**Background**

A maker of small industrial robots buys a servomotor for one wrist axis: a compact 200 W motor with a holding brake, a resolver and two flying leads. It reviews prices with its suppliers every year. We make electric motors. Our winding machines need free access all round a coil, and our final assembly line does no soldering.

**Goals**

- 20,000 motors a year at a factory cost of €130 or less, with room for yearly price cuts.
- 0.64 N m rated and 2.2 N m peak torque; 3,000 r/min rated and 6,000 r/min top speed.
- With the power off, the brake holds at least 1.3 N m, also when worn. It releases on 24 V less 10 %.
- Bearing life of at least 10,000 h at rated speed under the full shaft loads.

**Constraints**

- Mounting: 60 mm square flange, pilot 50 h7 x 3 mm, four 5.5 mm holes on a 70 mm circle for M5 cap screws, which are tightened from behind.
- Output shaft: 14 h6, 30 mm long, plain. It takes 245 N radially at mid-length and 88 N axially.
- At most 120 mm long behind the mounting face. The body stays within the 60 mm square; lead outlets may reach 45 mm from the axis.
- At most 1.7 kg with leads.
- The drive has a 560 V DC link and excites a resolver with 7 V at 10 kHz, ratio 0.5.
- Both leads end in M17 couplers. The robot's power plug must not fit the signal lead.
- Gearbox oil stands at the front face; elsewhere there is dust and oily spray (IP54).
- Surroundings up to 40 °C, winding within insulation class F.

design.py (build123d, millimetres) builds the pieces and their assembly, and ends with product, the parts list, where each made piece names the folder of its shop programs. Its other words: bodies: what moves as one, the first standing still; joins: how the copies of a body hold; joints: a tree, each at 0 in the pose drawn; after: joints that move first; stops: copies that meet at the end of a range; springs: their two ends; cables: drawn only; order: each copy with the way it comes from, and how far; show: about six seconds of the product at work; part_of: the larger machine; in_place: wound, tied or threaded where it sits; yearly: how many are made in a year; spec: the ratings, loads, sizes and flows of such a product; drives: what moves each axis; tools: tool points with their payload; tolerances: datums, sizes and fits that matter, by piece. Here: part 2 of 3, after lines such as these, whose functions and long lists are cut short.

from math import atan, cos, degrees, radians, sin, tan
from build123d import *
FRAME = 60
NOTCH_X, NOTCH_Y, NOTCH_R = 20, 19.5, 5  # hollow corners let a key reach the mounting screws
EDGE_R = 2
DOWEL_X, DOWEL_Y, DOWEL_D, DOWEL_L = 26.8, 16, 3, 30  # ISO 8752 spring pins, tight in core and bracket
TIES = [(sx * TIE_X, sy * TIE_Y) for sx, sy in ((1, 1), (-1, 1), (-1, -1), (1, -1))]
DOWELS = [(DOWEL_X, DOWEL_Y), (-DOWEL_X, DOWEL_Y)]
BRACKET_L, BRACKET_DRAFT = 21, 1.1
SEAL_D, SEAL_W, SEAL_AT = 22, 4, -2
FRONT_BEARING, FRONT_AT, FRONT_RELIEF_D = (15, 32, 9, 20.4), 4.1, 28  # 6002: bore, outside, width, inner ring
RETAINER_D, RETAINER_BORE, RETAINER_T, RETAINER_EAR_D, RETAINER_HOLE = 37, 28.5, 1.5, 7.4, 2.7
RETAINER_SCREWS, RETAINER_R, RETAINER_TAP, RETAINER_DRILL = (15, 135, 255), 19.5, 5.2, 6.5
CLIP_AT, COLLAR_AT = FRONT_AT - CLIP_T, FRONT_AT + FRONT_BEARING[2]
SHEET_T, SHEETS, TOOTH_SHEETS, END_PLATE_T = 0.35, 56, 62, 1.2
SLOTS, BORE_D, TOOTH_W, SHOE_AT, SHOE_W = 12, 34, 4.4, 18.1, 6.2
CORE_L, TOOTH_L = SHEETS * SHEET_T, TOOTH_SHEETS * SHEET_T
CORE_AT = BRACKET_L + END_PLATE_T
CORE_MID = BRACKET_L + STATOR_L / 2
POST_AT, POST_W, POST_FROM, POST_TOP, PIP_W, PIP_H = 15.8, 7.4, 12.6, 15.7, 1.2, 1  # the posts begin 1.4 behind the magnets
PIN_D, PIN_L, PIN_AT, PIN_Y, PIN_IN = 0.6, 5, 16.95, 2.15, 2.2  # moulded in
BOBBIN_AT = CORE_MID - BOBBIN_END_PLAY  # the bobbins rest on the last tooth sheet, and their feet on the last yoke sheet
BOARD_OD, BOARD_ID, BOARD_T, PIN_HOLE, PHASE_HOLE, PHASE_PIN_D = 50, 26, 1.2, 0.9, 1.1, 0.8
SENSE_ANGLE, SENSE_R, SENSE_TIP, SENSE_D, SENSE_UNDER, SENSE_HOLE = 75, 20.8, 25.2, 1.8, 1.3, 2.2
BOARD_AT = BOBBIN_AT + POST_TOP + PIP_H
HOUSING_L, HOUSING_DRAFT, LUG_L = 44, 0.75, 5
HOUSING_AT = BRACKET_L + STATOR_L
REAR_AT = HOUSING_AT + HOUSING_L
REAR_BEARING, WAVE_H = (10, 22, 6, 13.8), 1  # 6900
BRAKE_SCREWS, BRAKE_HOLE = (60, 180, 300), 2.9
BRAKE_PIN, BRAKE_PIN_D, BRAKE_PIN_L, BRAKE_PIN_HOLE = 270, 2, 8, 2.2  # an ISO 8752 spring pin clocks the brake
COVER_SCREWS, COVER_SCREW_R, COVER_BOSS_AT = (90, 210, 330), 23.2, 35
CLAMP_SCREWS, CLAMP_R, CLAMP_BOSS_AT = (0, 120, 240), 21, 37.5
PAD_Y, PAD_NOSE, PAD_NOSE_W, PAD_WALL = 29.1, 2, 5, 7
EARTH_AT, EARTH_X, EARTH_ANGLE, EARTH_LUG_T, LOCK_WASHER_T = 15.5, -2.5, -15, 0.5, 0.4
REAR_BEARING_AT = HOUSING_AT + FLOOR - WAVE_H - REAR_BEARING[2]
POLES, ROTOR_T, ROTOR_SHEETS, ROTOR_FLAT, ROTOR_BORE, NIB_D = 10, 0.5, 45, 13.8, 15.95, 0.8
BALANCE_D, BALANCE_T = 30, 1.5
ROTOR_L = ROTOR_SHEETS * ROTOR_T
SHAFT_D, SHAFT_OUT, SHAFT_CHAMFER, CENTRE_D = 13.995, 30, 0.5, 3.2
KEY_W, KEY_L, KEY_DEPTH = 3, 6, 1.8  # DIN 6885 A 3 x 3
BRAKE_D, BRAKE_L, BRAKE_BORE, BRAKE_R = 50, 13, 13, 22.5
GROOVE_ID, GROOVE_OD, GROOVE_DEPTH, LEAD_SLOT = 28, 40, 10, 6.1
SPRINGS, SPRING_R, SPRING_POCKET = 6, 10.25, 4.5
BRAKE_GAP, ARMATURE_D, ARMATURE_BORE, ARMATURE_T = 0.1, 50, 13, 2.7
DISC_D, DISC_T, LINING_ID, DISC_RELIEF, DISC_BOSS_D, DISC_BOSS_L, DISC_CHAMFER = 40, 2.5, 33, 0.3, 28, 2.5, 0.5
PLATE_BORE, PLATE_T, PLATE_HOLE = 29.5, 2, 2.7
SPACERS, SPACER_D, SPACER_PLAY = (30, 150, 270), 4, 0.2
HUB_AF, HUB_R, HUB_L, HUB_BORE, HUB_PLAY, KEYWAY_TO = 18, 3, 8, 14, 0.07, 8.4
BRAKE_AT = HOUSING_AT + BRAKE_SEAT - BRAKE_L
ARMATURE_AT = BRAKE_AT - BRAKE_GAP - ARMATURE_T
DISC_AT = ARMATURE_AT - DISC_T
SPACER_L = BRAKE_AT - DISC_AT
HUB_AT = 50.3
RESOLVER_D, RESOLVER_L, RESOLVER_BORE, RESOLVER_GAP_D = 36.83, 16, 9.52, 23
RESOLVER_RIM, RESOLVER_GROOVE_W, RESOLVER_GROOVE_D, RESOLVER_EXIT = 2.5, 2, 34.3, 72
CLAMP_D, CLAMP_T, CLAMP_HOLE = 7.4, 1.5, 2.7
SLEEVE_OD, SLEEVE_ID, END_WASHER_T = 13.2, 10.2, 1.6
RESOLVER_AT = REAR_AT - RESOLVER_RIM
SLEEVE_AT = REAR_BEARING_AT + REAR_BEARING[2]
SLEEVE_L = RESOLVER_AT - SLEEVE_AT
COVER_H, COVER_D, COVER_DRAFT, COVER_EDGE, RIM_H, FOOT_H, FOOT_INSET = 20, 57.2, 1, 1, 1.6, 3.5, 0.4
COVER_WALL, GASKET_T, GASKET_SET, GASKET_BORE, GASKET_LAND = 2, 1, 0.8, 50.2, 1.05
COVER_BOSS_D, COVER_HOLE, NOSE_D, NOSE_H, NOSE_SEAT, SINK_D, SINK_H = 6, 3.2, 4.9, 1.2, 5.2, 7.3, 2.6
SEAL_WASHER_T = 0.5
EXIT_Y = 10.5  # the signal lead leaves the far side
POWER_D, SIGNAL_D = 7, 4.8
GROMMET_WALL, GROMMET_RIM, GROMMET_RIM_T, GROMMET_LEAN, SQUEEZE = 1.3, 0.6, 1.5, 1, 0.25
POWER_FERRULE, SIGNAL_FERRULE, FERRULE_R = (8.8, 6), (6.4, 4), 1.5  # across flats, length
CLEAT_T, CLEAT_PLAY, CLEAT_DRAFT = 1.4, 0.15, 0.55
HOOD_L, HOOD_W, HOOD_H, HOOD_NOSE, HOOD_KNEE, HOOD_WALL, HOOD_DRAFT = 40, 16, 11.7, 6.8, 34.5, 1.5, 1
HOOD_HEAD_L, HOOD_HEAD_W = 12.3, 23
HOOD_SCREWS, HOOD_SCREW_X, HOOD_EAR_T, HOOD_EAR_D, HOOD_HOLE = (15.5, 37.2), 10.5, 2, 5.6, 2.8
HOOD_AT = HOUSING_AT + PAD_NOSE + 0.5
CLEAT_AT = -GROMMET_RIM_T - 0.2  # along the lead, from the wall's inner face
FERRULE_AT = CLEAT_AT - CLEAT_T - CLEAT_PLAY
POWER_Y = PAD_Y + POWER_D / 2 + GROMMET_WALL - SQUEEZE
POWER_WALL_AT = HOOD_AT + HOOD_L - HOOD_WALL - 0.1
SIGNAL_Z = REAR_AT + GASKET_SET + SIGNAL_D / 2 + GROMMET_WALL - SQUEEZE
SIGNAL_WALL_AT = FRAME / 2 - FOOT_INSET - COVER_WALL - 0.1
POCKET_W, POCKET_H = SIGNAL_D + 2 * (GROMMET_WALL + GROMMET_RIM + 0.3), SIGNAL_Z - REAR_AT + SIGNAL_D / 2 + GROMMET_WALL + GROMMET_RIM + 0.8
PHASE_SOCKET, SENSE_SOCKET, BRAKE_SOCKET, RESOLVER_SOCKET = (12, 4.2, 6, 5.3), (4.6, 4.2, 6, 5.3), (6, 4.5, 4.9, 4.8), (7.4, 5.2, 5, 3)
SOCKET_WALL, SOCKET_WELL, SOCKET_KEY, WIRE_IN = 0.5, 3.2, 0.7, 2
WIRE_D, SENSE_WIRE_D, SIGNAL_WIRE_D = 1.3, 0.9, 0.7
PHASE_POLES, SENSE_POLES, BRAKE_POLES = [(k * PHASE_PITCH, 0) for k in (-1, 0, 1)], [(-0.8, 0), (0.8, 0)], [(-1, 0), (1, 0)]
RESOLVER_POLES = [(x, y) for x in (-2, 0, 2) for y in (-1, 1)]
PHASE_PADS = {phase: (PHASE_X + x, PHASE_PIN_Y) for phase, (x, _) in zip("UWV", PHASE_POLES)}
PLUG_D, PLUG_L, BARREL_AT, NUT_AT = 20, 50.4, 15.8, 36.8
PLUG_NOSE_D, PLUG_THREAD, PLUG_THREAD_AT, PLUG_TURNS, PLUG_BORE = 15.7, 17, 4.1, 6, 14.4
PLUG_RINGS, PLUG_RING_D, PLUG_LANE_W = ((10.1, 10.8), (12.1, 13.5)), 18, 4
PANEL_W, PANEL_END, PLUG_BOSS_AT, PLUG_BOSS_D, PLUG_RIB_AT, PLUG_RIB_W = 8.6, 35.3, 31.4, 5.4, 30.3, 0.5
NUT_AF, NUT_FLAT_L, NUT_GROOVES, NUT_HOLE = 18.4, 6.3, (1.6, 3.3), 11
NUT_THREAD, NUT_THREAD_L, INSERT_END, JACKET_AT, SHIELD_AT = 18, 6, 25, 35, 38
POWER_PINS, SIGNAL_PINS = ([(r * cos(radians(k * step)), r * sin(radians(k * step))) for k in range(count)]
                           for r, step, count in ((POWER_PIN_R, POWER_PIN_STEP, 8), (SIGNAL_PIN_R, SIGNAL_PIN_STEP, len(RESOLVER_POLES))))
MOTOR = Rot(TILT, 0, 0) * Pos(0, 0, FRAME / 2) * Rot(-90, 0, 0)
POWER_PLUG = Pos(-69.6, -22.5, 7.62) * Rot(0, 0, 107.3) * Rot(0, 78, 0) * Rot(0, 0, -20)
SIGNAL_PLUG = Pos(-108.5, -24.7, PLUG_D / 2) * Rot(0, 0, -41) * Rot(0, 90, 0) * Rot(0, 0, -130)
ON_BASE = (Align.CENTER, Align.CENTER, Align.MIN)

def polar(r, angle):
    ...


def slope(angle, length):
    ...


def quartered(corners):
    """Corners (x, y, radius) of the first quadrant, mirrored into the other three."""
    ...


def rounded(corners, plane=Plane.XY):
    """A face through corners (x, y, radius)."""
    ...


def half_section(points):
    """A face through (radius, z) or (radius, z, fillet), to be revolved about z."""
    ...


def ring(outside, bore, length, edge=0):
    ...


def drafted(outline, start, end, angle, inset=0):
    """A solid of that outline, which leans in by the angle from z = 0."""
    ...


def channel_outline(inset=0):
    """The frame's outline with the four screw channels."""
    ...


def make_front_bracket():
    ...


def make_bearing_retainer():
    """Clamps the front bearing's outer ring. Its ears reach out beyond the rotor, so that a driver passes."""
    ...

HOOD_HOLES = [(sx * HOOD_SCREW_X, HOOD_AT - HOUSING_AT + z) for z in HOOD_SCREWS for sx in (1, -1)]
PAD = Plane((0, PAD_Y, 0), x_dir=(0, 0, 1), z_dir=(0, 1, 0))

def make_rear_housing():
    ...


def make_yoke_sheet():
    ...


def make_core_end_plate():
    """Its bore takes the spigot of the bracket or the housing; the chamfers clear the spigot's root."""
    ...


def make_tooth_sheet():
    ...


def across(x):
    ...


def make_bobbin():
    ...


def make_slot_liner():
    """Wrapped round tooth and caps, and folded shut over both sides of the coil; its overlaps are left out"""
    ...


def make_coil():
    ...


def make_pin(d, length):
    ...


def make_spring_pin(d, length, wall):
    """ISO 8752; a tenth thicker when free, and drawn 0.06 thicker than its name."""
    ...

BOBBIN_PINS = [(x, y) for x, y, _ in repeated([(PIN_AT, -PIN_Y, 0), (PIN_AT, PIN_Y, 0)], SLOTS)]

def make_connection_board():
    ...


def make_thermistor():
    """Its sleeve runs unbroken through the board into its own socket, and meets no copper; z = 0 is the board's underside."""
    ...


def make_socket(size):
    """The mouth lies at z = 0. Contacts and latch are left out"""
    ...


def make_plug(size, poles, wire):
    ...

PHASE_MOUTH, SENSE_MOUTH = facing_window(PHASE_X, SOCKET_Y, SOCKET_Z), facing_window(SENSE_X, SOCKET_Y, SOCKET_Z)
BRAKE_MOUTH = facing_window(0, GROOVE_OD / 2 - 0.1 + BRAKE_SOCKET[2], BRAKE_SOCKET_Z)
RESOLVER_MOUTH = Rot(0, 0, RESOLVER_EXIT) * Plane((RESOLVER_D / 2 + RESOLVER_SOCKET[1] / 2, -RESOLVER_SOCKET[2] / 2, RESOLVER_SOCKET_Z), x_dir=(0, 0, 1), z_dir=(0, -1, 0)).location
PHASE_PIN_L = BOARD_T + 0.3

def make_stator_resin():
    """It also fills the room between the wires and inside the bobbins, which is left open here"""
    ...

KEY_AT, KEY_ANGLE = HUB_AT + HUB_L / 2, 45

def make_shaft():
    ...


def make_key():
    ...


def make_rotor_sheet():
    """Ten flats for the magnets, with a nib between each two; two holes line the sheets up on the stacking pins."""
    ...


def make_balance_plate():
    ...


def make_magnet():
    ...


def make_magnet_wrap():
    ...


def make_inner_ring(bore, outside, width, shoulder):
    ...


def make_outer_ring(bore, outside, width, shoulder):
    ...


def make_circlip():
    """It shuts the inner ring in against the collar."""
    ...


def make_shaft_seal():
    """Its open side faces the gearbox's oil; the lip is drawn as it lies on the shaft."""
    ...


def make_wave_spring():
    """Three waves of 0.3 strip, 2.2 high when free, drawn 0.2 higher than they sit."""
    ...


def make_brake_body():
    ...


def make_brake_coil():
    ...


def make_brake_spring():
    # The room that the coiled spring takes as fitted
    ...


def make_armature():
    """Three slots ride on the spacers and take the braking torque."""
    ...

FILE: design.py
def disc_body(stock=0):
    """Only the outer ring of each face rubs; a boss lengthens the seat on the hub. stock is what the mill takes off the rings."""
    rim, lining, boss, web = DISC_D / 2, LINING_ID / 2, DISC_BOSS_D / 2, DISC_T - DISC_RELIEF
    with BuildPart() as body:
        revolve(half_section([(0, -DISC_BOSS_L), (boss - 0.1, -DISC_BOSS_L), (boss, DISC_RELIEF), (lining - DISC_RELIEF, DISC_RELIEF), (lining + stock, -stock), (rim, -stock),
                              (rim, DISC_T + stock), (lining + stock, DISC_T + stock), (lining - DISC_RELIEF, web), (0, web)]), Axis.Z)
    return body.part


def make_friction_disc():
    with BuildPart() as disc:
        add(disc_body())
        with BuildSketch():
            RectangleRounded(HUB_AF + HUB_PLAY, HUB_AF + HUB_PLAY, HUB_R)
        extrude(amount=DISC_T + DISC_BOSS_L, both=True, mode=Mode.SUBTRACT)
        chamfer(disc.faces().sort_by(Axis.Z)[0].inner_wires()[0].edges(), DISC_CHAMFER)
    return disc.part


def make_brake_plate():
    """Three slots centre it on its screws."""
    with BuildPart() as plate:
        with BuildSketch():
            Circle(BRAKE_D / 2)
            Circle(PLATE_BORE / 2, mode=Mode.SUBTRACT)
            with PolarLocations(BRAKE_R + 3, len(SPACERS), SPACERS[0]):
                SlotCenterToCenter(6, PLATE_HOLE, mode=Mode.SUBTRACT)
        extrude(amount=PLATE_T)
    return plate.part


def make_brake_spacer():
    return ring(SPACER_D, PLATE_HOLE - 0.1, SPACER_L)


def hub_bore(d=HUB_BORE):
    with BuildSketch() as bore:
        Circle(d / 2)
        Rectangle(KEYWAY_TO, KEY_W + 0.03, align=(Align.MIN, Align.CENTER))
    return bore.sketch


def hub_body():
    """Its lead-in ends in a land, which spares the punch a feather edge."""
    with BuildPart() as body:
        with BuildSketch():
            RectangleRounded(HUB_AF, HUB_AF, HUB_R, rotation=KEY_ANGLE)
        extrude(amount=HUB_L - 0.4)
        for z, inset in ((HUB_L - 0.4, 0.2), (HUB_L, 0.7)):
            with BuildSketch(Plane.XY.offset(z)):
                RectangleRounded(HUB_AF - 2 * inset, HUB_AF - 2 * inset, HUB_R - inset, rotation=KEY_ANGLE)
        loft()
    return body.part


def make_brake_hub():
    with BuildPart() as hub:
        add(hub_body())
        extrude(hub_bore(), HUB_L, mode=Mode.SUBTRACT)
    return hub.part


def make_resolver_stator():
    with BuildPart() as stator:
        add(ring(RESOLVER_D, RESOLVER_GAP_D + 0.6, RESOLVER_L, 0.2))
        for z in (RESOLVER_RIM, RESOLVER_L - RESOLVER_RIM - RESOLVER_GROOVE_W):
            add(Pos(0, 0, z) * ring(RESOLVER_D + 1, RESOLVER_GROOVE_D, RESOLVER_GROOVE_W), mode=Mode.SUBTRACT)
    return stator.part


def make_resolver_rotor():
    """Transformer and resolver windings on one hub."""
    with BuildPart() as rotor:
        add(ring(RESOLVER_GAP_D, RESOLVER_BORE, RESOLVER_L, 0.2))
        add(Pos(0, 0, 6) * ring(RESOLVER_GAP_D + 1, RESOLVER_GAP_D - 6, 1.5), mode=Mode.SUBTRACT)
    return rotor.part


def make_resolver_sleeve():
    return ring(SLEEVE_OD, SLEEVE_ID, SLEEVE_L)


def make_resolver_clamp():
    """It bridges a slot, from its heel on the housing to its toe on the resolver's rim, and so presses on the rim whatever its height."""
    return ring(CLAMP_D, CLAMP_HOLE, CLAMP_T)


def arch(radius, foot, plane):
    """A round top about the plane's origin, on sides that run down to -foot."""
    with BuildSketch(plane) as sketch:
        spread = radius + slope(GROMMET_LEAN, foot)
        with BuildLine():
            CenterArc((0, 0), radius, 0, 180)
            Polyline((-radius, 0), (-spread, -foot), (spread, -foot), (radius, 0))
        make_face()
    return sketch.sketch


def foot_outline(inset=0):
    return rounded(quartered([(FRAME / 2 - inset, NOTCH_Y - inset, EDGE_R - inset)]))


def cover_outside():
    with BuildPart() as outside:
        add(drafted(channel_outline, 0, RIM_H, COVER_DRAFT, FOOT_INSET))
        add(drafted(foot_outline, RIM_H, FOOT_H, COVER_DRAFT, FOOT_INSET))
        revolve(half_section([(0, 0), (COVER_D / 2, 0), (COVER_D / 2 - slope(COVER_DRAFT, COVER_H), COVER_H, COVER_EDGE), (0, COVER_H)]), Axis.Z)
        # Outlet of the signal lead
        with BuildSketch():
            with Locations((SIGNAL_WALL_AT + COVER_WALL, EXIT_Y)):
                RectangleRounded(14, POCKET_W + 2 * COVER_WALL, 1.5, align=(Align.MAX, Align.CENTER))
        extrude(amount=POCKET_H + COVER_WALL, taper=COVER_DRAFT)
    return outside.part


def gasket_outline(land):
    """Reaches so far under the cover's wall, round the room and the grommet's pocket."""
    with BuildSketch() as outline:
        Circle(COVER_D / 2 - COVER_WALL + land)
        with Locations((SIGNAL_WALL_AT + land, EXIT_Y)):
            RectangleRounded(12, POCKET_W + 2 * land, land, align=(Align.MAX, Align.CENTER))
    return outline.sketch


def cleat_end(ferrule):
    """Where the cleat's inner rib ends, along the lead from the wall's inner face."""
    return FERRULE_AT - ferrule[1] - CLEAT_PLAY - CLEAT_T


def cover_room():
    """What the mould's core leaves free in the cover: the room round the screw bosses and the cleat, the pockets of grommet and ferrule, and the gasket's rebate."""
    r, top, lead = COVER_D / 2 - COVER_WALL, COVER_H - COVER_WALL, SIGNAL_Z - REAR_AT
    rebate, cleat = gasket_outline(GASKET_LAND + 0.15), SIGNAL_WALL_AT + cleat_end(SIGNAL_FERRULE)
    with BuildPart() as drum:
        revolve(half_section([(0, 0), (r, 0), (r - slope(COVER_DRAFT, top), top, 1), (0, top)]), Axis.Z)
    with BuildPart() as well:
        with BuildSketch():
            with Locations((cleat + CLEAT_T, EXIT_Y)):
                Rectangle(SIGNAL_FERRULE[1] + 2 * CLEAT_PLAY, SIGNAL_FERRULE[0] + 2 * CLEAT_PLAY, align=(Align.MIN, Align.CENTER))
        extrude(amount=top, taper=CLEAT_DRAFT)
    with BuildPart() as room:
        add(drum.part)
        with BuildSketch():
            with Locations((cleat, EXIT_Y)):
                RectangleRounded(FRAME / 2, POCKET_W + 2, 1, align=(Align.MIN, Align.CENTER))
        extrude(amount=COVER_H, taper=-CLEAT_DRAFT, mode=Mode.SUBTRACT)
        add([well.part & drum.part, split(well.part, Plane.XY.offset(POCKET_H), Keep.BOTTOM, mode=Mode.PRIVATE)])
        with BuildSketch():
            with Locations((SIGNAL_WALL_AT + CLEAT_AT, EXIT_Y)):
                Rectangle(0.1 - CLEAT_AT, POCKET_W, align=(Align.MIN, Align.CENTER))
        extrude(amount=POCKET_H, taper=CLEAT_DRAFT)
        for radius, x0, x1 in ((SIGNAL_D / 2 + 0.1, cleat - 1, SIGNAL_WALL_AT - 1), (SIGNAL_D / 2 + GROMMET_WALL - SQUEEZE, SIGNAL_WALL_AT - 1, SIGNAL_WALL_AT + 4)):
            extrude(arch(radius, lead, Plane((x0, EXIT_Y, lead), x_dir=(0, 1, 0), z_dir=(1, 0, 0))), x1 - x0)
        for angle in COVER_SCREWS:
            for start, width in ((0, COVER_BOSS_D), (COVER_H - SINK_H - COVER_WALL, SINK_D + 2.8)):
                with BuildSketch(Plane.XY.offset(start).rotated((0, 0, angle))):
                    with Locations((COVER_SCREW_R + 3, 0)):
                        SlotCenterToCenter(6, width)
                extrude(amount=COVER_H - start, taper=-0.6, mode=Mode.SUBTRACT)
        extrude(rebate, GASKET_SET)
    return room.part


def cover_noses():
    """The bosses stop on the housing, as the foot does; their noses locate the cover."""
    with BuildPart() as noses:
        with Locations(*[polar(COVER_SCREW_R, a) for a in COVER_SCREWS]):
            Cylinder(COVER_BOSS_D / 2 - 0.05, GASKET_SET, align=ON_BASE)
            with Locations((0, 0, -NOSE_H)):
                Cone(NOSE_D / 2 - 0.05, NOSE_D / 2, NOSE_H, align=ON_BASE)
    return noses.part


def cover_holes():
    seat, middle = COVER_H - SINK_H, COVER_H / 2 - 2
    with BuildPart() as hole:
        revolve(half_section([(0, -NOSE_H), (COVER_HOLE / 2 + 0.1, -NOSE_H), (COVER_HOLE / 2, middle), (COVER_HOLE / 2 + 0.1, seat), (SINK_D / 2, seat),
                              (SINK_D / 2 + 0.05, COVER_H), (0, COVER_H)]), Axis.Z)
    return [Pos(*polar(COVER_SCREW_R, a)) * hole.part for a in COVER_SCREWS]


def make_cover():
    with BuildPart() as cover:
        add(cover_outside())
        add(cover_room(), mode=Mode.SUBTRACT)
        add(cover_noses())
        add(cover_holes(), mode=Mode.SUBTRACT)
    return cover.part


def gasket_face():
    with BuildSketch() as face:
        add(gasket_outline(GASKET_LAND))
        Circle(GASKET_BORE / 2, mode=Mode.SUBTRACT)
        with Locations(*[polar(COVER_SCREW_R, a) for a in COVER_SCREWS]):
            Circle(COVER_BOSS_D / 2 + 0.1, mode=Mode.SUBTRACT)
    return face.sketch


def make_cover_gasket():
    with BuildPart() as gasket:
        extrude(gasket_face(), GASKET_T)
    return gasket.part


def hood_outline(inset=0):
    """A wide head lies over the board's plugs."""
    head, body = HOOD_HEAD_W / 2 - inset, HOOD_W / 2 - inset
    half = [(HOOD_L - inset, body, 2 - inset), (HOOD_HEAD_L - inset, body, 1 + inset), (HOOD_HEAD_L - inset, head, 2 - inset), (inset, head, 2 - inset)]
    return rounded(half + [(x, -y, r) for x, y, r in reversed(half)])


def hood_dome(wall=0):
    """The hood's dome, or with wall the room in it; x runs to the rear, z up from the pad."""
    side = [(wall, -1, 0), (HOOD_L - wall, -1, 0), (HOOD_L - wall, HOOD_H - wall, 0), (HOOD_KNEE, HOOD_H - wall, 0), (wall, HOOD_NOSE - wall, 0)]
    with BuildPart() as dome:
        extrude(hood_outline(wall), HOOD_H, taper=HOOD_DRAFT)
        extrude(rounded(side, Plane.XZ), HOOD_W, both=True, mode=Mode.INTERSECT)
        if not wall:
            chamfer([e for e in dome.edges() if e.bounding_box().min.Z > 1 and e.center().Z > 1 and not (abs(e.center().X - HOOD_KNEE) < 0.01 and abs(e.center().Y) < 1)], 0.8)
    return dome.part


def hood_outside():
    with BuildPart() as outside:
        add(hood_dome())
        with BuildSketch():
            with Locations(*[(x, 0) for x in HOOD_SCREWS]):
                SlotCenterToCenter(2 * HOOD_SCREW_X, HOOD_EAR_D, rotation=90)
            with Locations((HOOD_SCREWS[0], 0)):
                Rectangle(HOOD_EAR_D, 2 * HOOD_SCREW_X + 1, align=(Align.MAX, Align.CENTER))
        extrude(amount=HOOD_EAR_T, taper=HOOD_DRAFT)
    return outside.part


def hood_room():
    """Three ribs make the cleat: one at each end of the ferrule, and one astride its flats."""
    lead, wall = POWER_Y - PAD_Y, POWER_WALL_AT - HOOD_AT
    first, last = wall + cleat_end(POWER_FERRULE), wall + CLEAT_AT
    with BuildPart() as cleat:
        with BuildSketch():
            with Locations(((first + last) / 2, 0)):
                with GridLocations((last - first - CLEAT_T) / 2, 0, 3, 1):
                    Rectangle(CLEAT_T, HOOD_W)
        extrude(amount=HOOD_H, taper=-CLEAT_DRAFT)
        extrude(arch(POWER_D / 2 + 0.1, lead, Plane((first - 1, 0, lead), x_dir=(0, 1, 0), z_dir=(1, 0, 0))), last - first + 2, mode=Mode.SUBTRACT)
        with BuildSketch():
            with Locations(((first + last) / 2, 0)):
                Rectangle(2 * CLEAT_T, POWER_FERRULE[0] + 2 * CLEAT_PLAY)
        extrude(amount=lead + POWER_FERRULE[0] / 2 + CLEAT_PLAY, taper=CLEAT_DRAFT, mode=Mode.SUBTRACT)
    with BuildPart() as room:
        add(hood_dome(HOOD_WALL))
        add(cleat.part, mode=Mode.SUBTRACT)
        extrude(arch(lead, lead, Plane((HOOD_L - HOOD_WALL - 1, 0, lead), x_dir=(0, 1, 0), z_dir=(1, 0, 0))), 4)
        with Locations(*[(x, y) for x in HOOD_SCREWS for y in (-HOOD_SCREW_X, HOOD_SCREW_X)]):
            Cylinder(HOOD_HOLE / 2, HOOD_EAR_T, align=ON_BASE)
    return room.part


def make_outlet_hood():
    with BuildPart() as hood:
        add(hood_outside())
        add(hood_room(), mode=Mode.SUBTRACT)
    return hood.part


def grommet_body(lead, wall):
    """z runs out along the lead from the wall's inner face; the flat side is -y."""
    neck = lead / 2 + GROMMET_WALL
    with BuildPart() as body:
        extrude(arch(neck + GROMMET_RIM, neck, Plane.XY), -GROMMET_RIM_T)
        extrude(arch(neck, neck, Plane.XY), wall)
        extrude(arch(neck + GROMMET_RIM, neck - 0.4, Plane.XY.offset(wall)), GROMMET_RIM_T)
    return body.part


def make_grommet(lead, wall):
    with BuildPart() as grommet:
        add(grommet_body(lead, wall))
        Hole(lead / 2)
    return grommet.part


def make_power_grommet():
    return make_grommet(POWER_D, HOOD_WALL)


def make_signal_grommet():
    return make_grommet(SIGNAL_D, COVER_WALL)


def make_ferrule(lead, flats, length):
    """Drawn as crimped, with its outer end at z = 0; the beads that bite into the jacket are left out"""
    with BuildPart() as ferrule:
        with BuildSketch():
            RectangleRounded(flats, flats, FERRULE_R)
            Circle(lead / 2, mode=Mode.SUBTRACT)
        extrude(amount=-length)
    return ferrule.part


def make_earth_lug():
    with BuildPart() as lug:
        with BuildSketch():
            Circle(2.75)
            Rectangle(6.2, 2.2, align=(Align.MIN, Align.CENTER))
            Circle(1.6, mode=Mode.SUBTRACT)
        extrude(amount=EARTH_LUG_T)
        with BuildSketch(Plane((3.4, 0, 1.3), x_dir=(0, 1, 0), z_dir=(1, 0, 0))):
            Circle(1.2)
            Circle(0.7, mode=Mode.SUBTRACT)
        extrude(amount=2.8)
    return lug.part


def make_plug_shell(lanes):
    """+x is the side of the boss and the arrow; lanes: the angle of the quick-lock lanes through the thread."""
    nose, crest, barrel, neck = PLUG_NOSE_D / 2, PLUG_THREAD / 2, PLUG_D / 2, PLUG_THREAD / 2 - 0.2
    thread = [p for k in range(PLUG_TURNS) for p in ((nose, PLUG_THREAD_AT + k), (crest, PLUG_THREAD_AT + k + 0.4), (crest, PLUG_THREAD_AT + k + 0.55))]
    rings = [p for a, b in PLUG_RINGS for p in ((neck, a), (PLUG_RING_D / 2, a + 0.15), (PLUG_RING_D / 2, b - 0.15), (neck, b))]
    with BuildPart() as lane:
        with PolarLocations(nose, 4, lanes):
            Box(4, PLUG_LANE_W, PLUG_RINGS[-1][1] + 0.3, align=ON_BASE)
        Cylinder(nose + 0.05, BARREL_AT, align=ON_BASE, mode=Mode.SUBTRACT)
    with BuildPart() as panels:
        with BuildSketch(Plane.YZ):
            with Locations((0, BARREL_AT)):
                SlotOverall(2 * (PANEL_END - BARREL_AT), PANEL_W, rotation=90)
            with GridLocations(14.4, 0, 2, 1):
                with Locations((0, BARREL_AT + 9.5)):
                    Rectangle(0.5, 19)
        extrude(amount=barrel, both=True)
        Cylinder(barrel - 0.5, PLUG_L, align=ON_BASE, mode=Mode.SUBTRACT)
        with Locations((0, 0, PLUG_RIB_AT)):
            Box(barrel, PANEL_W, PLUG_RIB_W, align=(Align.MIN, Align.CENTER, Align.CENTER), mode=Mode.SUBTRACT)
    with BuildPart() as shell:
        revolve(half_section([(PLUG_BORE / 2, 0), (nose - 0.2, 0), (nose, 0.2), *thread, *rings, (neck, BARREL_AT), (barrel - 0.3, BARREL_AT), (barrel, BARREL_AT + 0.3),
                              (barrel, NUT_AT - 0.2), (barrel - 0.2, NUT_AT), (NUT_THREAD / 2, NUT_AT), (NUT_THREAD / 2, NUT_AT + NUT_THREAD_L), (PLUG_BORE / 2, NUT_AT + NUT_THREAD_L)]), Axis.Z)
        add([lane.part, panels.part], mode=Mode.SUBTRACT)
        with BuildSketch(across(barrel - 1)):
            with Locations((0, PLUG_BOSS_AT)):
                Circle(PLUG_BOSS_D / 2)
            with Locations((0, BARREL_AT + 2.7)):
                RegularPolygon(2.2, 3, rotation=-90)
                RegularPolygon(1.3, 3, rotation=-90, mode=Mode.SUBTRACT)
        extrude(amount=1)
        with BuildSketch(across(barrel - 0.9)):
            with Locations((0, PLUG_BOSS_AT)):
                Circle(PLUG_BOSS_D / 2 - 0.9)
        extrude(amount=1, mode=Mode.SUBTRACT)
    return shell.part


def make_plug_nut(flats):
    r, length = PLUG_D / 2, PLUG_L - NUT_AT
    grooves = [p for z in NUT_GROOVES for p in ((r, z - 0.35), (r - 0.3, z), (r, z + 0.35))]
    with BuildPart() as nut:
        revolve(half_section([(NUT_THREAD / 2, 0), (r - 0.2, 0), (r, 0.2), *grooves, (r, length, 2), (NUT_HOLE / 2, length), (NUT_HOLE / 2, length - 1.2),
                              (PLUG_BORE / 2, length - 1.2), (PLUG_BORE / 2, NUT_THREAD_L + 0.5), (NUT_THREAD / 2, NUT_THREAD_L + 0.5)]), Axis.Z)
        with Locations((0, 0, length - NUT_FLAT_L)):
            with PolarLocations(NUT_AF / 2 + 1, 2, flats):
                Box(2, PLUG_D, NUT_FLAT_L, align=ON_BASE, mode=Mode.SUBTRACT)
    return nut.part


def make_plug_seal(lead):
    """Drawn free; the nut squeezes it by 0.7."""
    length = PLUG_L - NUT_AT - NUT_THREAD_L
    with BuildPart() as seal:
        revolve(half_section([(lead / 2, 0), (PLUG_BORE / 2, 0), (PLUG_BORE / 2, length - 0.5), (NUT_HOLE / 2, length - 0.5), (NUT_HOLE / 2, length + 0.5), (lead / 2, length + 0.8)]), Axis.Z)
    return seal.part


def make_shield_ring(lead):
    return ring(PLUG_BORE, lead, NUT_AT + NUT_THREAD_L - SHIELD_AT, 0.3)


def make_plug_insert(pins, face):
    """Keyed by a groove in its side; the pins stand in wells that reach to its face."""
    with BuildPart() as insert:
        with Locations((0, 0, face)):
            Cylinder(PLUG_BORE / 2, INSERT_END - face, align=ON_BASE)
        with Locations(*pins):
            Cylinder(0.9, INSERT_END, align=ON_BASE, mode=Mode.SUBTRACT)
            Cylinder(1.3, 10, align=ON_BASE, mode=Mode.SUBTRACT)
        with Locations(polar(PLUG_BORE / 2 + 0.6, -30)):
            Cylinder(2, 12, align=ON_BASE, mode=Mode.SUBTRACT)
    return insert.part


def make_contact():
    with BuildPart() as contact:
        revolve(half_section([(0, 3), (0.25, 3), (0.5, 3.5), (0.5, 10), (0.9, 10), (0.9, INSERT_END), (0.65, INSERT_END), (0.65, INSERT_END - 4), (0, INSERT_END - 4)]), Axis.Z)
    return contact.part


def make_screw(d, length, head, height, socket, dome=0):
    """The origin lies under the head; the shank points to -z."""
    with BuildPart() as screw:
        revolve(half_section([(0, -length), (0.38 * d, -length), (d / 2, 0.12 * d - length), (d / 2, 0), (head / 2, 0), (head / 2, height - (dome or 0.1 * d)),
                              (head / 2 - (1.2 * dome or 0.1 * d), height), (0, height)]), Axis.Z)
        with BuildSketch(Plane.XY.offset(height)):
            RegularPolygon(socket / 2, 6, major_radius=False)
        extrude(amount=-0.55 * height, mode=Mode.SUBTRACT)
    return screw.part


def cap_screw(d, length):
    """ISO 4762."""
    return make_screw(d, length, *{2.5: (4.5, 2.5, 2), 3: (5.5, 3, 2.5)}[d])


def button_screw(d, length):
    """ISO 7380."""
    return make_screw(d, length, *{2.5: (4.7, 1.3, 1.5, 0.8), 3: (5.7, 1.65, 2, 1), 4: (7.6, 2.2, 2.5, 1.4)}[d])


def at(z, r=0, angle=0):
    """A place in the motor: z from the mounting face, r out from the axis at that angle, x pointing outward."""
    return MOTOR * Rot(0, 0, angle) * Pos(r, 0, z)


def on_pad(z, x=0, height=0):
    return MOTOR * PAD.location * Pos(z, x, height)


SLOT_ANGLES = [360 * k / SLOTS for k in range(SLOTS)]
POLE_ANGLES = [360 * k / POLES for k in range(POLES)]
SPRING_ANGLES = [360 * k / SPRINGS for k in range(SPRINGS)]
POWER_OUT = MOTOR * Pos(0, POWER_Y, POWER_WALL_AT)
SIGNAL_OUT = MOTOR * Plane((SIGNAL_WALL_AT, EXIT_Y, SIGNAL_Z), x_dir=(0, 1, 0), z_dir=(1, 0, 0)).location
POWER_END, SIGNAL_END = cleat_end(POWER_FERRULE) - 0.2, cleat_end(SIGNAL_FERRULE) - 0.2  # where the jackets end
EARTH_POINT = on_pad(HOUSING_AT + EARTH_AT, EARTH_X) * Rot(0, 0, EARTH_ANGLE)
FLIP = Rot(180, 0, 0)

if __name__ == "__main__":
    yoke_sheet, tooth_sheet, end_plate, rotor_sheet = make_yoke_sheet(), make_tooth_sheet(), make_core_end_plate(), make_rotor_sheet()
    bobbin, liner, coil, bobbin_pin = make_bobbin(), make_slot_liner(), make_coil(), make_pin(PIN_D, PIN_L)
    dowel, phase_pin, retainer_screw = make_spring_pin(DOWEL_D, DOWEL_L, 0.6), make_pin(PHASE_PIN_D, PHASE_PIN_L), button_screw(2.5, 6)
    magnet, balance_plate, brake_spring, brake_spacer = make_magnet(), make_balance_plate(), make_brake_spring(), make_brake_spacer()
    clamp, contact, spring_washer = make_resolver_clamp(), make_contact(), ring(5.6, 3.1, 1, 0.15)
    tie_screw, brake_screw, plate_screw, cover_screw = cap_screw(3, 35), cap_screw(2.5, 16), button_screw(2.5, 12), button_screw(3, 25)
    clamp_screw, hood_screw, sealing_washer = cap_screw(2.5, 6), cap_screw(2.5, 6), ring(7, 3.2, SEAL_WASHER_T)
    assembly = Compound(children=[
        at(0) * make_front_bracket(),  # Front bracket-1
        at(HOUSING_AT) * make_rear_housing(),  # Rear housing-1
        at(REAR_AT) * make_cover(),  # Cover-1
        *[at(z) * end_plate for z in (BRACKET_L, CORE_AT + CORE_L)],  # Core end plate
        *[at(CORE_AT + k * SHEET_T) * yoke_sheet for k in range(SHEETS)],  # Yoke sheet
        *[at(CORE_MID - TOOTH_L / 2 + k * SHEET_T) * tooth_sheet for k in range(TOOTH_SHEETS)],  # Tooth sheet

        *[at(CORE_MID - DOWEL_L / 2) * Pos(x, y) * dowel for x, y in DOWELS],  # Dowel
        *[at(BOBBIN_AT, 0, a) * bobbin for a in SLOT_ANGLES],  # Bobbin
        *[at(BOBBIN_AT, 0, a) * liner for a in SLOT_ANGLES],  # Slot liner
        *[at(BOBBIN_AT, 0, a) * coil for a in SLOT_ANGLES],  # Coil
        *[at(BOBBIN_AT + POST_TOP - PIN_IN) * Pos(x, y) * bobbin_pin for x, y in BOBBIN_PINS],  # Bobbin pin
        at(BOARD_AT, 0, SENSE_ANGLE) * make_thermistor(),  # Thermistor-1
        at(BOARD_AT) * make_connection_board(),  # Connection board-1
        *[at(BOARD_AT + BOARD_T - PHASE_PIN_L) * Pos(x, y) * phase_pin for x, y in PHASE_PADS.values()],  # Phase socket pin
        MOTOR * PHASE_MOUTH * make_socket(PHASE_SOCKET),  # Phase socket-1
        MOTOR * PHASE_MOUTH * make_plug(PHASE_SOCKET, PHASE_POLES, WIRE_D),  # Phase plug-1
        MOTOR * SENSE_MOUTH * make_socket(SENSE_SOCKET),  # Thermistor socket-1
        MOTOR * SENSE_MOUTH * make_plug(SENSE_SOCKET, SENSE_POLES, SENSE_WIRE_D),  # Thermistor plug-1
        at(0) * make_stator_resin(),  # Stator resin-1
        *[at(HOUSING_AT + LUG_L) * Pos(x, y) * spring_washer for x, y in TIES],  # Spring washer
        *[at(HOUSING_AT + LUG_L + 1) * Pos(x, y) * tie_screw for x, y in TIES],  # Tie screw
        at(0, 0, KEY_ANGLE) * make_shaft(),  # Shaft-1
        *[at(BRACKET_L + k * ROTOR_T) * rotor_sheet for k in range(ROTOR_SHEETS)],  # Rotor sheet
        *[at(z) * balance_plate for z in (BRACKET_L - BALANCE_T, BRACKET_L + ROTOR_L)],  # Balance plate
        *[at(BRACKET_L, 0, a) * magnet for a in POLE_ANGLES],  # Magnet
        at(BRACKET_L) * make_magnet_wrap(),  # Magnet wrap-1
        at(SEAL_AT) * make_shaft_seal(),  # Shaft seal-1
        at(FRONT_AT) * make_outer_ring(*FRONT_BEARING),  # Front bearing outer ring-1
        at(FRONT_AT) * make_inner_ring(*FRONT_BEARING),  # Front bearing inner ring-1
        at(CLIP_AT) * make_circlip(),  # Circlip-1
        at(COLLAR_AT) * make_bearing_retainer(),  # Bearing retainer-1
        *[at(COLLAR_AT + RETAINER_T, RETAINER_R, a) * retainer_screw for a in RETAINER_SCREWS],  # Retainer screw
        at(REAR_BEARING_AT) * make_outer_ring(*REAR_BEARING),  # Rear bearing outer ring-1
        at(REAR_BEARING_AT) * make_inner_ring(*REAR_BEARING),  # Rear bearing inner ring-1
        at(SLEEVE_AT) * make_wave_spring(),  # Wave spring-1
        at(KEY_AT, HUB_BORE / 2 - KEY_DEPTH, KEY_ANGLE) * make_key(),  # Key-1
        at(HUB_AT, 0, KEY_ANGLE) * make_brake_hub(),  # Brake hub-1
        at(DISC_AT) * make_friction_disc(),  # Friction disc-1
        at(ARMATURE_AT) * make_armature(),  # Armature-1
        at(BRAKE_AT) * make_brake_body(),  # Brake body-1
        at(BRAKE_AT + 0.5) * make_brake_coil(),  # Brake coil-1
        MOTOR * BRAKE_MOUTH * make_socket(BRAKE_SOCKET),  # Brake socket-1
        MOTOR * BRAKE_MOUTH * make_plug(BRAKE_SOCKET, BRAKE_POLES, WIRE_D),  # Brake plug-1
        at(BRAKE_AT + BRAKE_L - BRAKE_PIN_L / 2, BRAKE_R, BRAKE_PIN) * make_spring_pin(BRAKE_PIN_D, BRAKE_PIN_L, 0.4),  # Brake pin-1
        *[at(BRAKE_AT - BRAKE_GAP, SPRING_R, a) * brake_spring for a in SPRING_ANGLES],  # Brake spring
        *[at(DISC_AT, BRAKE_R, a) * brake_spacer for a in SPACERS],  # Brake spacer
        at(DISC_AT - PLATE_T) * make_brake_plate(),  # Brake plate-1
        *[at(DISC_AT - PLATE_T, BRAKE_R, a) * FLIP * plate_screw for a in SPACERS],  # Brake plate screw
        *[at(REAR_AT, BRAKE_R, a) * brake_screw for a in BRAKE_SCREWS],  # Brake screw
        at(SLEEVE_AT) * make_resolver_sleeve(),  # Resolver sleeve-1
        at(RESOLVER_AT) * make_resolver_rotor(),  # Resolver rotor-1
        at(RESOLVER_AT) * make_resolver_stator(),  # Resolver stator-1
        MOTOR * RESOLVER_MOUTH * make_socket(RESOLVER_SOCKET),  # Resolver socket-1
        MOTOR * RESOLVER_MOUTH * make_plug(RESOLVER_SOCKET, RESOLVER_POLES, SIGNAL_WIRE_D),  # Resolver plug-1
        at(RESOLVER_AT + RESOLVER_L) * ring(12, 4.3, END_WASHER_T),  # End washer-1
        at(RESOLVER_AT + RESOLVER_L + END_WASHER_T) * button_screw(4, 8),  # End screw-1
        *[at(REAR_AT, CLAMP_R, a) * clamp for a in CLAMP_SCREWS],  # Resolver clamp
        *[at(REAR_AT + CLAMP_T, CLAMP_R, a) * clamp_screw for a in CLAMP_SCREWS],  # Clamp screw
        at(REAR_AT) * make_cover_gasket(),  # Cover gasket-1
        *[at(REAR_AT + COVER_H - SINK_H, COVER_SCREW_R, a) * sealing_washer for a in COVER_SCREWS],  # Sealing washer
        *[at(REAR_AT + COVER_H - SINK_H + SEAL_WASHER_T, COVER_SCREW_R, a) * cover_screw for a in COVER_SCREWS],  # Cover screw
        SIGNAL_OUT * make_signal_grommet(),  # Signal grommet-1
        SIGNAL_OUT * Pos(0, 0, FERRULE_AT) * make_ferrule(SIGNAL_D, *SIGNAL_FERRULE),  # Signal ferrule-1
        on_pad(HOOD_AT) * make_outlet_hood(),  # Outlet hood-1
        *[on_pad(HOUSING_AT + z, x, HOOD_EAR_T) * hood_screw for x, z in HOOD_HOLES],  # Hood screw
        POWER_OUT * make_power_grommet(),  # Power grommet-1
        POWER_OUT * Pos(0, 0, FERRULE_AT) * make_ferrule(POWER_D, *POWER_FERRULE),  # Power ferrule-1
        EARTH_POINT * make_earth_lug(),  # Earth lug-1
        EARTH_POINT * Pos(0, 0, EARTH_LUG_T) * ring(6, 3.2, LOCK_WASHER_T),  # Lock washer-1
        EARTH_POINT * Pos(0, 0, EARTH_LUG_T + LOCK_WASHER_T) * button_screw(3, 4),  # Earth screw-1
        POWER_PLUG * make_plug_shell(-25),  # Power plug shell-1
        POWER_PLUG * Pos(0, 0, NUT_AT) * make_plug_nut(-45),  # Power plug nut-1
        POWER_PLUG * Pos(0, 0, NUT_AT + NUT_THREAD_L) * make_plug_seal(POWER_D),  # Power plug seal-1
        POWER_PLUG * Pos(0, 0, SHIELD_AT) * make_shield_ring(POWER_D),  # Power shield ring-1
        POWER_PLUG * make_plug_insert(POWER_PINS, 1),  # Power insert-1
        *[POWER_PLUG * Pos(x, y) * contact for x, y in POWER_PINS],  # Power contact
        SIGNAL_PLUG * make_plug_shell(10),  # Signal plug shell-1
        SIGNAL_PLUG * Pos(0, 0, NUT_AT) * make_plug_nut(-50),  # Signal plug nut-1
        SIGNAL_PLUG * Pos(0, 0, NUT_AT + NUT_THREAD_L) * make_plug_seal(SIGNAL_D),  # Signal plug seal-1
        SIGNAL_PLUG * Pos(0, 0, SHIELD_AT) * make_shield_ring(SIGNAL_D),  # Signal shield ring-1
        SIGNAL_PLUG * make_plug_insert(SIGNAL_PINS, 9),  # Signal insert-1
        *[SIGNAL_PLUG * Pos(x, y) * contact for x, y in SIGNAL_PINS],  # Signal contact
    ])


def spot(place, *point):
    return list((place * Pos(*point)).position)


def way(place, *direction):
    return list(((place * Pos(*direction)).position - place.position).normalized())


def cable(d, finish, *runs):
    """Each run is a place and the (point, direction) pairs that lie in it."""
    return {"d": d, "finish": finish, "through": [["frame", spot(place, *p), way(place, *v)] for place, *stops in runs for p, v in stops]}


def copies(name, count):
    return [f"{name}-{k + 1}" for k in range(count)]


def put(names, side, travel, **more):
    return {"put": [names] if isinstance(names, str) else names, "from": side, "travel": travel, **more}


def stacked(names):
    return [{"put": names[:1]}, *[put(copy, BACK, 5) for copy in names[1:]]]


def chained(names, how):
    return [[a, b, how] for a, b in zip(names, names[1:])]


def made(folder, material, finish, **more):
    return {"folder": folder, "material": material, "finish": finish, **more}


def bought(name, material, finish, grams, **more):
    return {"bought": name, "material": material, "finish": finish, "grams": grams, **more}


def fit(d, z, size, **more):
    """The band of a round face about the piece's axis, on its size as drawn."""
    return {"at": [d / 2, 0, z], "size": size, **more}


def plug_pieces(kind, name, seal):
    return {f"{kind} plug shell": bought(name, "zinc", "nickel", 24), f"{kind} plug nut": bought(name, "zinc", "nickel", 10),
            f"{kind} plug seal": bought(name, "rubber FKM", seal, 1.2), f"{kind} shield ring": bought(name, "brass C260", "nickel", 5),
            f"{kind} insert": bought(name, "PA6-GF30 V0", "#f1eee2 plastic", 3.5), f"{kind} contact": bought(name, "brass C360", "gold", 0.35)}


def connector(kind, name, grams):
    return {f"{kind} {half}": bought(name, "PA46-GF30 V0", "#f1eee2 plastic", grams) for half in ("socket", "plug")}


def plug_parts(kind, pins):
    return [f"{kind} {part}-1" for part in ("plug shell", "plug nut", "plug seal", "shield ring", "insert")] + copies(f"{kind} contact", len(pins))


BACK, FRONT, UNDER = way(MOTOR, 0, 0, 1), way(MOTOR, 0, 0, -1), way(MOTOR, 0, 1, 0)
OUTWARD = lambda angle: way(at(0, 0, angle), 1, 0, 0)
ALONG, AGAINST = (0, 0, 1), (0, 0, -1)
ROOM = Location()
YOKE = ["Core end plate-1", *copies("Yoke sheet", SHEETS), "Core end plate-2"]
RESOLVER = "frameless resolver, size 15, 7 V 10 kHz, ratio 0.5"
PHASE_CONNECTOR = "wire-to-board connector, 3 poles, 4 mm pitch, keyed and latching, 600 V 5 A, 150 C"

# Supply. The drive in the robot's cabinet feeds and fuses all rails; its stop circuit takes the torque off and drops the brake.
#   U, W, V: 0 to 400 V from the drive's inverter, 0.8 A rated, 2.9 A peak; power pins 1 to 3, 0.5 mm2, to the phase plug on the connection board
#   Brake: 24 V, 0.32 A from the drive's brake output; power pins 4 and 5, to the brake plug
#   Earth: power pin 6, to the lug on the rear housing
#   Thermistor: 1 mA from the drive's isolated temperature input, which trips at 140 C; power pins 7 and 8, double-insulated 0.14 mm2, to the thermistor plug
#   Resolver: 7 V, 10 kHz, 50 mA on signal pins 1 and 2; sine and cosine return on pins 3 to 6, 0.14 mm2, to the resolver plug
leads = [
    cable(POWER_D, "#33373d rubber", (POWER_OUT, ((0, 0, POWER_END), ALONG), ((0, 0, 9), ALONG)),
          (ROOM, ((-7.6, 122.7, 9.5), (-0.3, 1, 0.15)), ((-27.6, 148.6, 17), (-1, 0.25, 0.28)), ((-58.5, 138.7, 24), (-1, -0.85, 0.2)),
           ((-83.6, 100.3, 28), (-0.37, -1, 0)), ((-90.6, 59.5, 25), (0.02, -1, -0.14))),
          (POWER_PLUG, ((0, 0, PLUG_L + 2), AGAINST), ((0, 0, JACKET_AT), AGAINST))),
    cable(SIGNAL_D, "#33373d rubber", (SIGNAL_OUT, ((0, 0, SIGNAL_END), ALONG), ((0, 0, 8), ALONG)),
          (ROOM, ((52, 70, 17), (0, -1, -0.5)), ((43, 32, 7), (-0.33, -1, -0.1)), ((35, 3.4, 6), (-0.24, -1, 0)), ((25.8, -41.5, 6), (-0.3, -1, 0)),
           ((10, -69.2, 6), (-1, -0.95, 0)), ((-16, -80.8, 7), (-1, -0.12, 0.05)), ((-44, -77.3, 9), (-1, 0.38, 0.08))),
          (SIGNAL_PLUG, ((0, 0, PLUG_L + 3), AGAINST), ((0, 0, JACKET_AT), AGAINST))),
]


def from_plug(mouth, size, pole):
    """The run of a wire from its contact to the plug's back."""
    return MOTOR * mouth, ((*pole, size[3] - WIRE_IN + 0.1), ALONG), ((*pole, size[3]), ALONG)


def hood_wire(mouth, size, pole, d, finish, bend, swing, core, aside=0):
    """Up from its plug, in a quarter circle to the rear that is swung aside by so many degrees, and along under the hood; aside takes it past the brake's plug."""
    across_hood, to_rear = polar(1, 90 - swing)
    stops = [((pole[0] + reach * across_hood, -reach * to_rear, size[3] + rise), (rise * across_hood, -rise * to_rear, bend - reach))
             for a in (45, 90) for back, rise in [polar(bend, a)] for reach in [bend - back]]
    past = [((core[0] + aside, core[1], POWER_END - 7), ALONG)] if aside else []
    return cable(d, finish, (*from_plug(mouth, size, pole), *stops), (POWER_OUT, *past, ((*core, POWER_END), ALONG)))


def resolver_wire(pole, finish, core):
    """Its bow lets the resolver turn a few degrees while its zero is trimmed."""
    return cable(SIGNAL_WIRE_D, finish, from_plug(RESOLVER_MOUTH, RESOLVER_SOCKET, pole), (SIGNAL_OUT, ((*core, SIGNAL_END), ALONG)))


def plug_wires(place, pins, sizes, spread, finishes):
    return [cable(d, finish, (place, ((spread * x, spread * y, JACKET_AT), AGAINST), ((x, y, INSERT_END + 1), AGAINST), ((x, y, INSERT_END - 3.8), AGAINST)))
            for (x, y), d, finish in zip(pins, sizes, finishes)]


POWER_COLOURS = [f"{colour} plastic" for colour in ("red", "black", "white", "yellow", "blue", "green", "grey", "grey")]
SIGNAL_COLOURS = [f"{colour} plastic" for colour in ("orange", "brown", "red", "black", "yellow", "blue")]
# Each core is crimped to a contact at both ends of its lead, and is drawn only where it is out of the jacket
wires = [
    *[hood_wire(PHASE_MOUTH, PHASE_SOCKET, pole, WIRE_D, finish, 4.5, swing, core)
      for pole, finish, swing, core in zip(PHASE_POLES, POWER_COLOURS, (25, 12, 0), ((-1.4, 1.5), (0, 2.1), (1.4, 1.5)))],
    *[hood_wire(BRAKE_MOUTH, BRAKE_SOCKET, pole, WIRE_D, finish, 4.1, 0, (0.7 * pole[0], 0)) for pole, finish in zip(BRAKE_POLES, POWER_COLOURS[3:])],
    cable(WIRE_D, POWER_COLOURS[5], (EARTH_POINT, ((3.6, 0, 1.3), (1, 0, 0)), ((6.2, 0, 1.3), (1, 0, 0))),
          (POWER_OUT, ((-3, -2, POWER_END - 3.5), (0.9, 0.5, 1)), ((-1.7, -1.3, POWER_END), ALONG))),
    *[hood_wire(SENSE_MOUTH, SENSE_SOCKET, pole, SENSE_WIRE_D, POWER_COLOURS[6], 3.2, swing, core, 2.3) for pole, swing, core in zip(SENSE_POLES, (-25, -25), ((1, -1.9), (2.1, -0.8)))],
    *[resolver_wire(pole, finish, (-0.6 * pole[1], 0.6 * pole[0])) for pole, finish in zip(RESOLVER_POLES, SIGNAL_COLOURS)],
    *plug_wires(POWER_PLUG, POWER_PINS, [WIRE_D] * 6 + [SENSE_WIRE_D] * 2, 0.48, POWER_COLOURS), *plug_wires(SIGNAL_PLUG, SIGNAL_PINS, [SIGNAL_WIRE_D] * 6, 0.33, SIGNAL_COLOURS),
]

product = {
    "name": "Robot joint servomotor, 60 mm frame, with brake and resolver",
    "yearly": 20000,
    "pieces": {
        "Front bracket": made("front_bracket", "aluminium A380", "aluminium"),
        "Rear housing": made("rear_housing", "aluminium A380", "cast aluminium"),
        "Cover": made("cover", "PBT-GF30", "#3a3d44 plastic"),
        "Core end plate": made("core_end_plate", "steel DC01", "black paint"),
        "Yoke sheet": made("yoke_sheet", "electrical steel M270-35A", "black paint"),
        "Tooth sheet": made("tooth_sheet", "electrical steel M270-35A", "steel"),
        "Dowel": bought("slotted spring pin ISO 8752 3 x 30", "spring steel", "steel", 1),
        "Bobbin": made("bobbin", "PPS-GF40", "#b9a47c plastic"),
        "Slot liner": bought("aramid and polyimide slot insulation 0.2, class H, from the roll", "aramid paper", "#efe6c8 plastic", 0.25),
        "Coil": bought("self-bonding enamelled copper wire 0.3, grade 2, class H, 160 turns, 400 V 2.9 A peak", "copper", "copper", 6.8),
        "Bobbin pin": bought("tinned terminal pin 0.6 x 5", "brass C260", "tin", 0.01),
        "Thermistor": bought("winding thermistor NTC 10k in a double sleeve, reinforced insulation, 4 kV", "polyimide", "#c88a2a plastic", 0.04),
        "Connection board": made("connection_board", "FR4", "green"),
        **connector("Phase", PHASE_CONNECTOR, 0.4),
        "Phase socket pin": bought(PHASE_CONNECTOR, "brass C260", "tin", 0.006),
        **connector("Thermistor", "wire-to-wire connector, 2 poles, shrouded, keyed and latching, 4 kV to its outside, 150 C", 0.15),
        "Stator resin": bought("potting epoxy, heat conducting 1.2 W/mK, class H", "epoxy", "#2b2b2b plastic", 28),
        "Spring washer": bought("spring washer DIN 7980 M3, captive", "spring steel", "zinc steel", 0.1),
        "Tie screw": {"bought": "ISO4762 M3x35", "finish": "zinc steel"},
        "Shaft": made("shaft", "steel C45", "steel"),
        "Rotor sheet": made("rotor_sheet", "electrical steel M400-50A", "steel"),
        "Balance plate": made("balance_plate", "brass C260", "brass"),
        "Magnet": bought("NdFeB magnet segment N45SH 22 x 8 x 2.5", "NdFeB", "nickel", 3.1),
        "Magnet wrap": bought("resin-bonded glass banding tape 0.2", "glass fibre", "#d9cf9a plastic", 0.8),
        "Shaft seal": bought("radial shaft seal 14 x 22 x 4", "rubber FKM", "black rubber", 1.5),
        "Front bearing outer ring": {"bought": "BEARING 6002", "grams": 22},
        "Front bearing inner ring": {"bought": "BEARING 6002", "grams": 8},
        "Circlip": bought("circlip DIN 471 15 x 1", "spring steel", "blackened steel", 0.7, flexible=True),
        "Bearing retainer": made("bearing_retainer", "structural steel S355", "zinc steel"),
        "Retainer screw": {"bought": "ISO7380 M2.5x6"},
        "Rear bearing outer ring": {"bought": "BEARING 6900", "grams": 7},
        "Rear bearing inner ring": {"bought": "BEARING 6900", "grams": 2.5},
        "Wave spring": bought("wave spring washer for a 22 mm bearing, 2.2 high free, 40 N at 1.0", "spring steel", "blackened steel", 0.3, flexible=True),
        "Key": bought("parallel key DIN 6885 A 3 x 3 x 6", "steel C45", "steel", 0.4),
        "Brake hub": made("brake_hub", "sintered steel", "steel"),
        "Friction disc": made("friction_disc", "bakelite", "#5a4632 plastic"),  # a phenolic brake lining compound with a guaranteed static friction of 0.3 or more
        "Armature": made("armature", "steel DC01", "steel"),
        "Brake body": made("brake_body", "sintered steel", "steel"),  # soft magnetic iron powder
        "Brake coil": bought("self-bonding copper wire 0.19, 1120 turns, potted, 24 V 7.7 W", "copper", "copper", 33),
        **connector("Brake", "coil connector, 2 poles, 2 mm pitch, keyed and latching, 100 V 2 A, 150 C", 0.15),
        "Brake pin": bought("slotted spring pin ISO 8752 2 x 8", "spring steel", "steel", 0.12),
        "Brake spring": made("brake_spring", "spring steel", "steel"),
        "Brake spacer": made("brake_spacer", "free-cutting steel 11SMnPb30", "steel"),
        "Brake plate": made("brake_plate", "structural steel S355", "steel"),
        "Brake plate screw": {"bought": "ISO7380 M2.5x12"},
        "Brake screw": {"bought": "ISO4762 M2.5x16"},
        "Resolver sleeve": made("resolver_sleeve", "sintered steel", "steel"),
        "Resolver rotor": bought(RESOLVER, "steel", "steel", 25),
        "Resolver stator": bought(RESOLVER, "steel", "steel", 60),
        **connector("Resolver", "wire-to-wire connector, 2 x 3 poles, 2 mm pitch, keyed and latching, 100 V 2 A, 125 C", 0.25),
        "End washer": bought("washer DIN 7349 M4", "steel", "zinc steel", 1.2),
        "End screw": {"bought": "ISO7380 M4x8"},
        "Resolver clamp": made("resolver_clamp", "structural steel S355", "zinc steel"),
        "Clamp screw": {"bought": "ISO4762 M2.5x6"},
        "Cover gasket": made("cover_gasket", "rubber FKM", "black rubber"),
        "Sealing washer": {"bought": "NYLON M3"},
        "Cover screw": {"bought": "ISO7380 M3x25"},
        "Signal grommet": made("signal_grommet", "rubber FKM", "black rubber"),
        "Signal ferrule": bought("strain relief crimp ferrule for a 4.8 cable, 4 long", "brass C260", "tin", 0.6),
        "Outlet hood": made("outlet_hood", "PBT-GF30 V0", "#3a3d44 plastic"),
        "Hood screw": {"bought": "ISO4762 M2.5x6"},
        "Power grommet": made("power_grommet", "rubber FKM", "black rubber"),
        "Power ferrule": bought("strain relief crimp ferrule for a 7 cable, 6 long", "brass C260", "tin", 1.6),
        "Earth lug": bought("ring terminal M3, 0.5 mm2", "copper", "tin", 0.17),
        "Lock washer": bought("toothed lock washer DIN 6797 J M3", "spring steel", "zinc steel", 0.05),
        "Earth screw": {"bought": "ISO7380 M3x4"},
        **plug_pieces("Power", "M17 power coupler, 8 pins, 630 V 9 A", "black rubber"),
        **plug_pieces("Signal", "M17 signal coupler, 8 cavities, 60 V 3.6 A", "#2f6b3c plastic"),
    },
    "bodies": {
        "frame": ["Front bracket-1"],
        # The friction disc turns with the hub, and also floats along it
        "rotor": ["Shaft-1", *copies("Rotor sheet", ROTOR_SHEETS), *copies("Balance plate", 2), *copies("Magnet", POLES), "Magnet wrap-1", "Front bearing inner ring-1", "Circlip-1",
                  "Rear bearing inner ring-1", "Key-1", "Brake hub-1", "Friction disc-1", "Resolver sleeve-1", "Resolver rotor-1", "End washer-1", "End screw-1"],
        "armature": ["Armature-1"],
    },
    "joins": [
        *chained(YOKE, "weld"), *chained(copies("Tooth sheet", TOOTH_SHEETS), "glue"), *chained([*copies("Rotor sheet", ROTOR_SHEETS), "Balance plate-2"], "glue"),
        *[[f"Tooth sheet-{k + (TOOTH_SHEETS - SHEETS) // 2}", f"Yoke sheet-{k}", "press"] for k in range(1, SHEETS + 1)],
        *[[copy, other, "press"] for copy in copies("Dowel", 2) for other in (YOKE[0], YOKE[-1], "Front bracket-1")],
        *[[f"{name}-{k + 1}", f"{core}-{k + 1}", "linked"] for name, core in (("Slot liner", "Bobbin"), ("Coil", "Slot liner")) for k in range(SLOTS)],
        *[[f"Bobbin pin-{k + 1}", other, how] for k in range(2 * SLOTS) for other, how in ((f"Bobbin-{k // 2 + 1}", "overmould"), (f"Coil-{k // 2 + 1}", "solder"), ("Connection board-1", "solder"))],
        *[[copy, "Connection board-1", "solder"] for copy in copies("Phase socket pin", len(PHASE_PADS))],
        *[["Stator resin-1", copy, "glue"] for copy in (*copies("Bobbin", SLOTS), *copies("Slot liner", SLOTS), *copies("Coil", SLOTS), "Tooth sheet-1", f"Tooth sheet-{TOOTH_SHEETS}",
                                                        "Yoke sheet-1", f"Yoke sheet-{SHEETS}", "Thermistor-1", "Connection board-1", "Phase socket-1", "Thermistor socket-1")],
        *[[copy, "Shaft-1", "press"] for copy in (*copies("Rotor sheet", ROTOR_SHEETS), *copies("Balance plate", 2), "Front bearing inner ring-1")],
        *[[copy, other, "glue"] for copy in copies("Magnet", POLES) for other in ("Balance plate-1", "Magnet wrap-1")],
        ["Brake hub-1", "Shaft-1", "glue"],  # retaining compound; the key carries the torque
        ["Shaft seal-1", "Front bracket-1", "press"], ["Circlip-1", "Shaft-1", "snap"], ["Brake pin-1", "Brake body-1", "press"],
        # The sockets carry the ends of their windings, and are potted or bonded in place
        ["Brake coil-1", "Brake body-1", "glue"], ["Brake socket-1", "Brake body-1", "glue"], ["Resolver socket-1", "Resolver stator-1", "glue"],
        ["Core end plate-1", "Front bracket-1", "glue"], ["Core end plate-2", "Rear housing-1", "glue"], ["Outlet hood-1", "Rear housing-1", "glue"],
        *[[copy, other, "glue"] for name, count, other in (("Brake plate screw", 3, "Brake body-1"), ("Brake screw", 3, "Brake body-1"), ("End screw", 1, "Shaft-1"), ("Retainer screw", 3, "Front bracket-1"),
                                                           ("Clamp screw", 3, "Rear housing-1"), ("Cover screw", 3, "Rear housing-1"), ("Hood screw", 4, "Rear housing-1"))
          for copy in copies(name, count)],
    ],
    "joints": [
        {"name": "shaft", "type": "hinge", "on": "frame", "moves": "rotor", "at": spot(MOTOR, 0, 0, FRONT_AT + FRONT_BEARING[2] / 2), "axis": FRONT, "after": {"brake release": BRAKE_GAP}},
        {"name": "brake release", "type": "slide", "on": "frame", "moves": "armature", "at": spot(MOTOR, 0, 0, ARMATURE_AT), "axis": BACK, "range": [0, BRAKE_GAP]},
    ],
    "stops": [{"joint": "brake release", "at": 0, "between": ["Armature-1", "Friction disc-1"]},
              {"joint": "brake release", "at": BRAKE_GAP, "between": ["Armature-1", "Brake body-1"]}],
    "springs": [{"copy": f"Brake spring-{k + 1}", "from": ["frame", spot(at(BRAKE_AT + GROOVE_DEPTH, SPRING_R, a), 0, 0, 0)],
                 "to": ["armature", spot(at(BRAKE_AT - BRAKE_GAP, SPRING_R, a), 0, 0, 0)]} for k, a in enumerate(SPRING_ANGLES)],
    "drives": [{"joint": "shaft", "by": ["Coil-1", "Magnet-1"], "rated": 0.64, "peak": 2.2, "speed": 36000, "brake": True}],
    "tools": [{"on": "Shaft-1", "at": spot(MOTOR, 0, 0, -SHAFT_OUT / 2), "payload_kg": 25}],
    "cables": leads + wires,
    "order": [
        # The self-bonding tooth sheets are stacked on a mandrel, between bars that clock their teeth
        {"group": "teeth", "steps": [
            *stacked(copies("Tooth sheet", TOOTH_SHEETS)),
            # Each bobbin is moulded round its two pins, not pushed on them
            *[step for k, a in enumerate(SLOT_ANGLES) for step in (
                {"group": f"pole {k + 1}", "steps": [{"put": [f"Bobbin pin-{2 * k + 1}", f"Bobbin pin-{2 * k + 2}"]}, put(f"Bobbin-{k + 1}", FRONT, 5),
                                                     {"put": [f"Slot liner-{k + 1}"], "in_place": "wound"}, {"put": [f"Coil-{k + 1}"], "in_place": "wound"}]},
                put(f"@pole {k + 1}", OUTWARD(a), 14))]]},
        {"group": "board", "steps": [{"put": ["Connection board-1"]}, put([*copies("Phase socket pin", len(PHASE_PADS)), "Phase socket-1"], BACK, 6)]},
        {"group": "stator", "steps": [
            *stacked(YOKE), put(copies("Dowel", 2), BACK, 30), put("@teeth", BACK, 34), put("Thermistor-1", BACK, 6), put("@board", BACK, 6),
            put("Thermistor socket-1", BACK, 6), {"put": ["Stator resin-1"], "in_place": "poured"}]},
        {"group": "rotor pack", "steps": stacked(copies("Rotor sheet", ROTOR_SHEETS))},
        # The front bearing is pressed on by its inner ring, with its retainer loose behind it
        {"group": "front bearing", "steps": [{"put": ["Front bearing outer ring-1", "Front bearing inner ring-1"]}, put("Bearing retainer-1", BACK, 5)]},
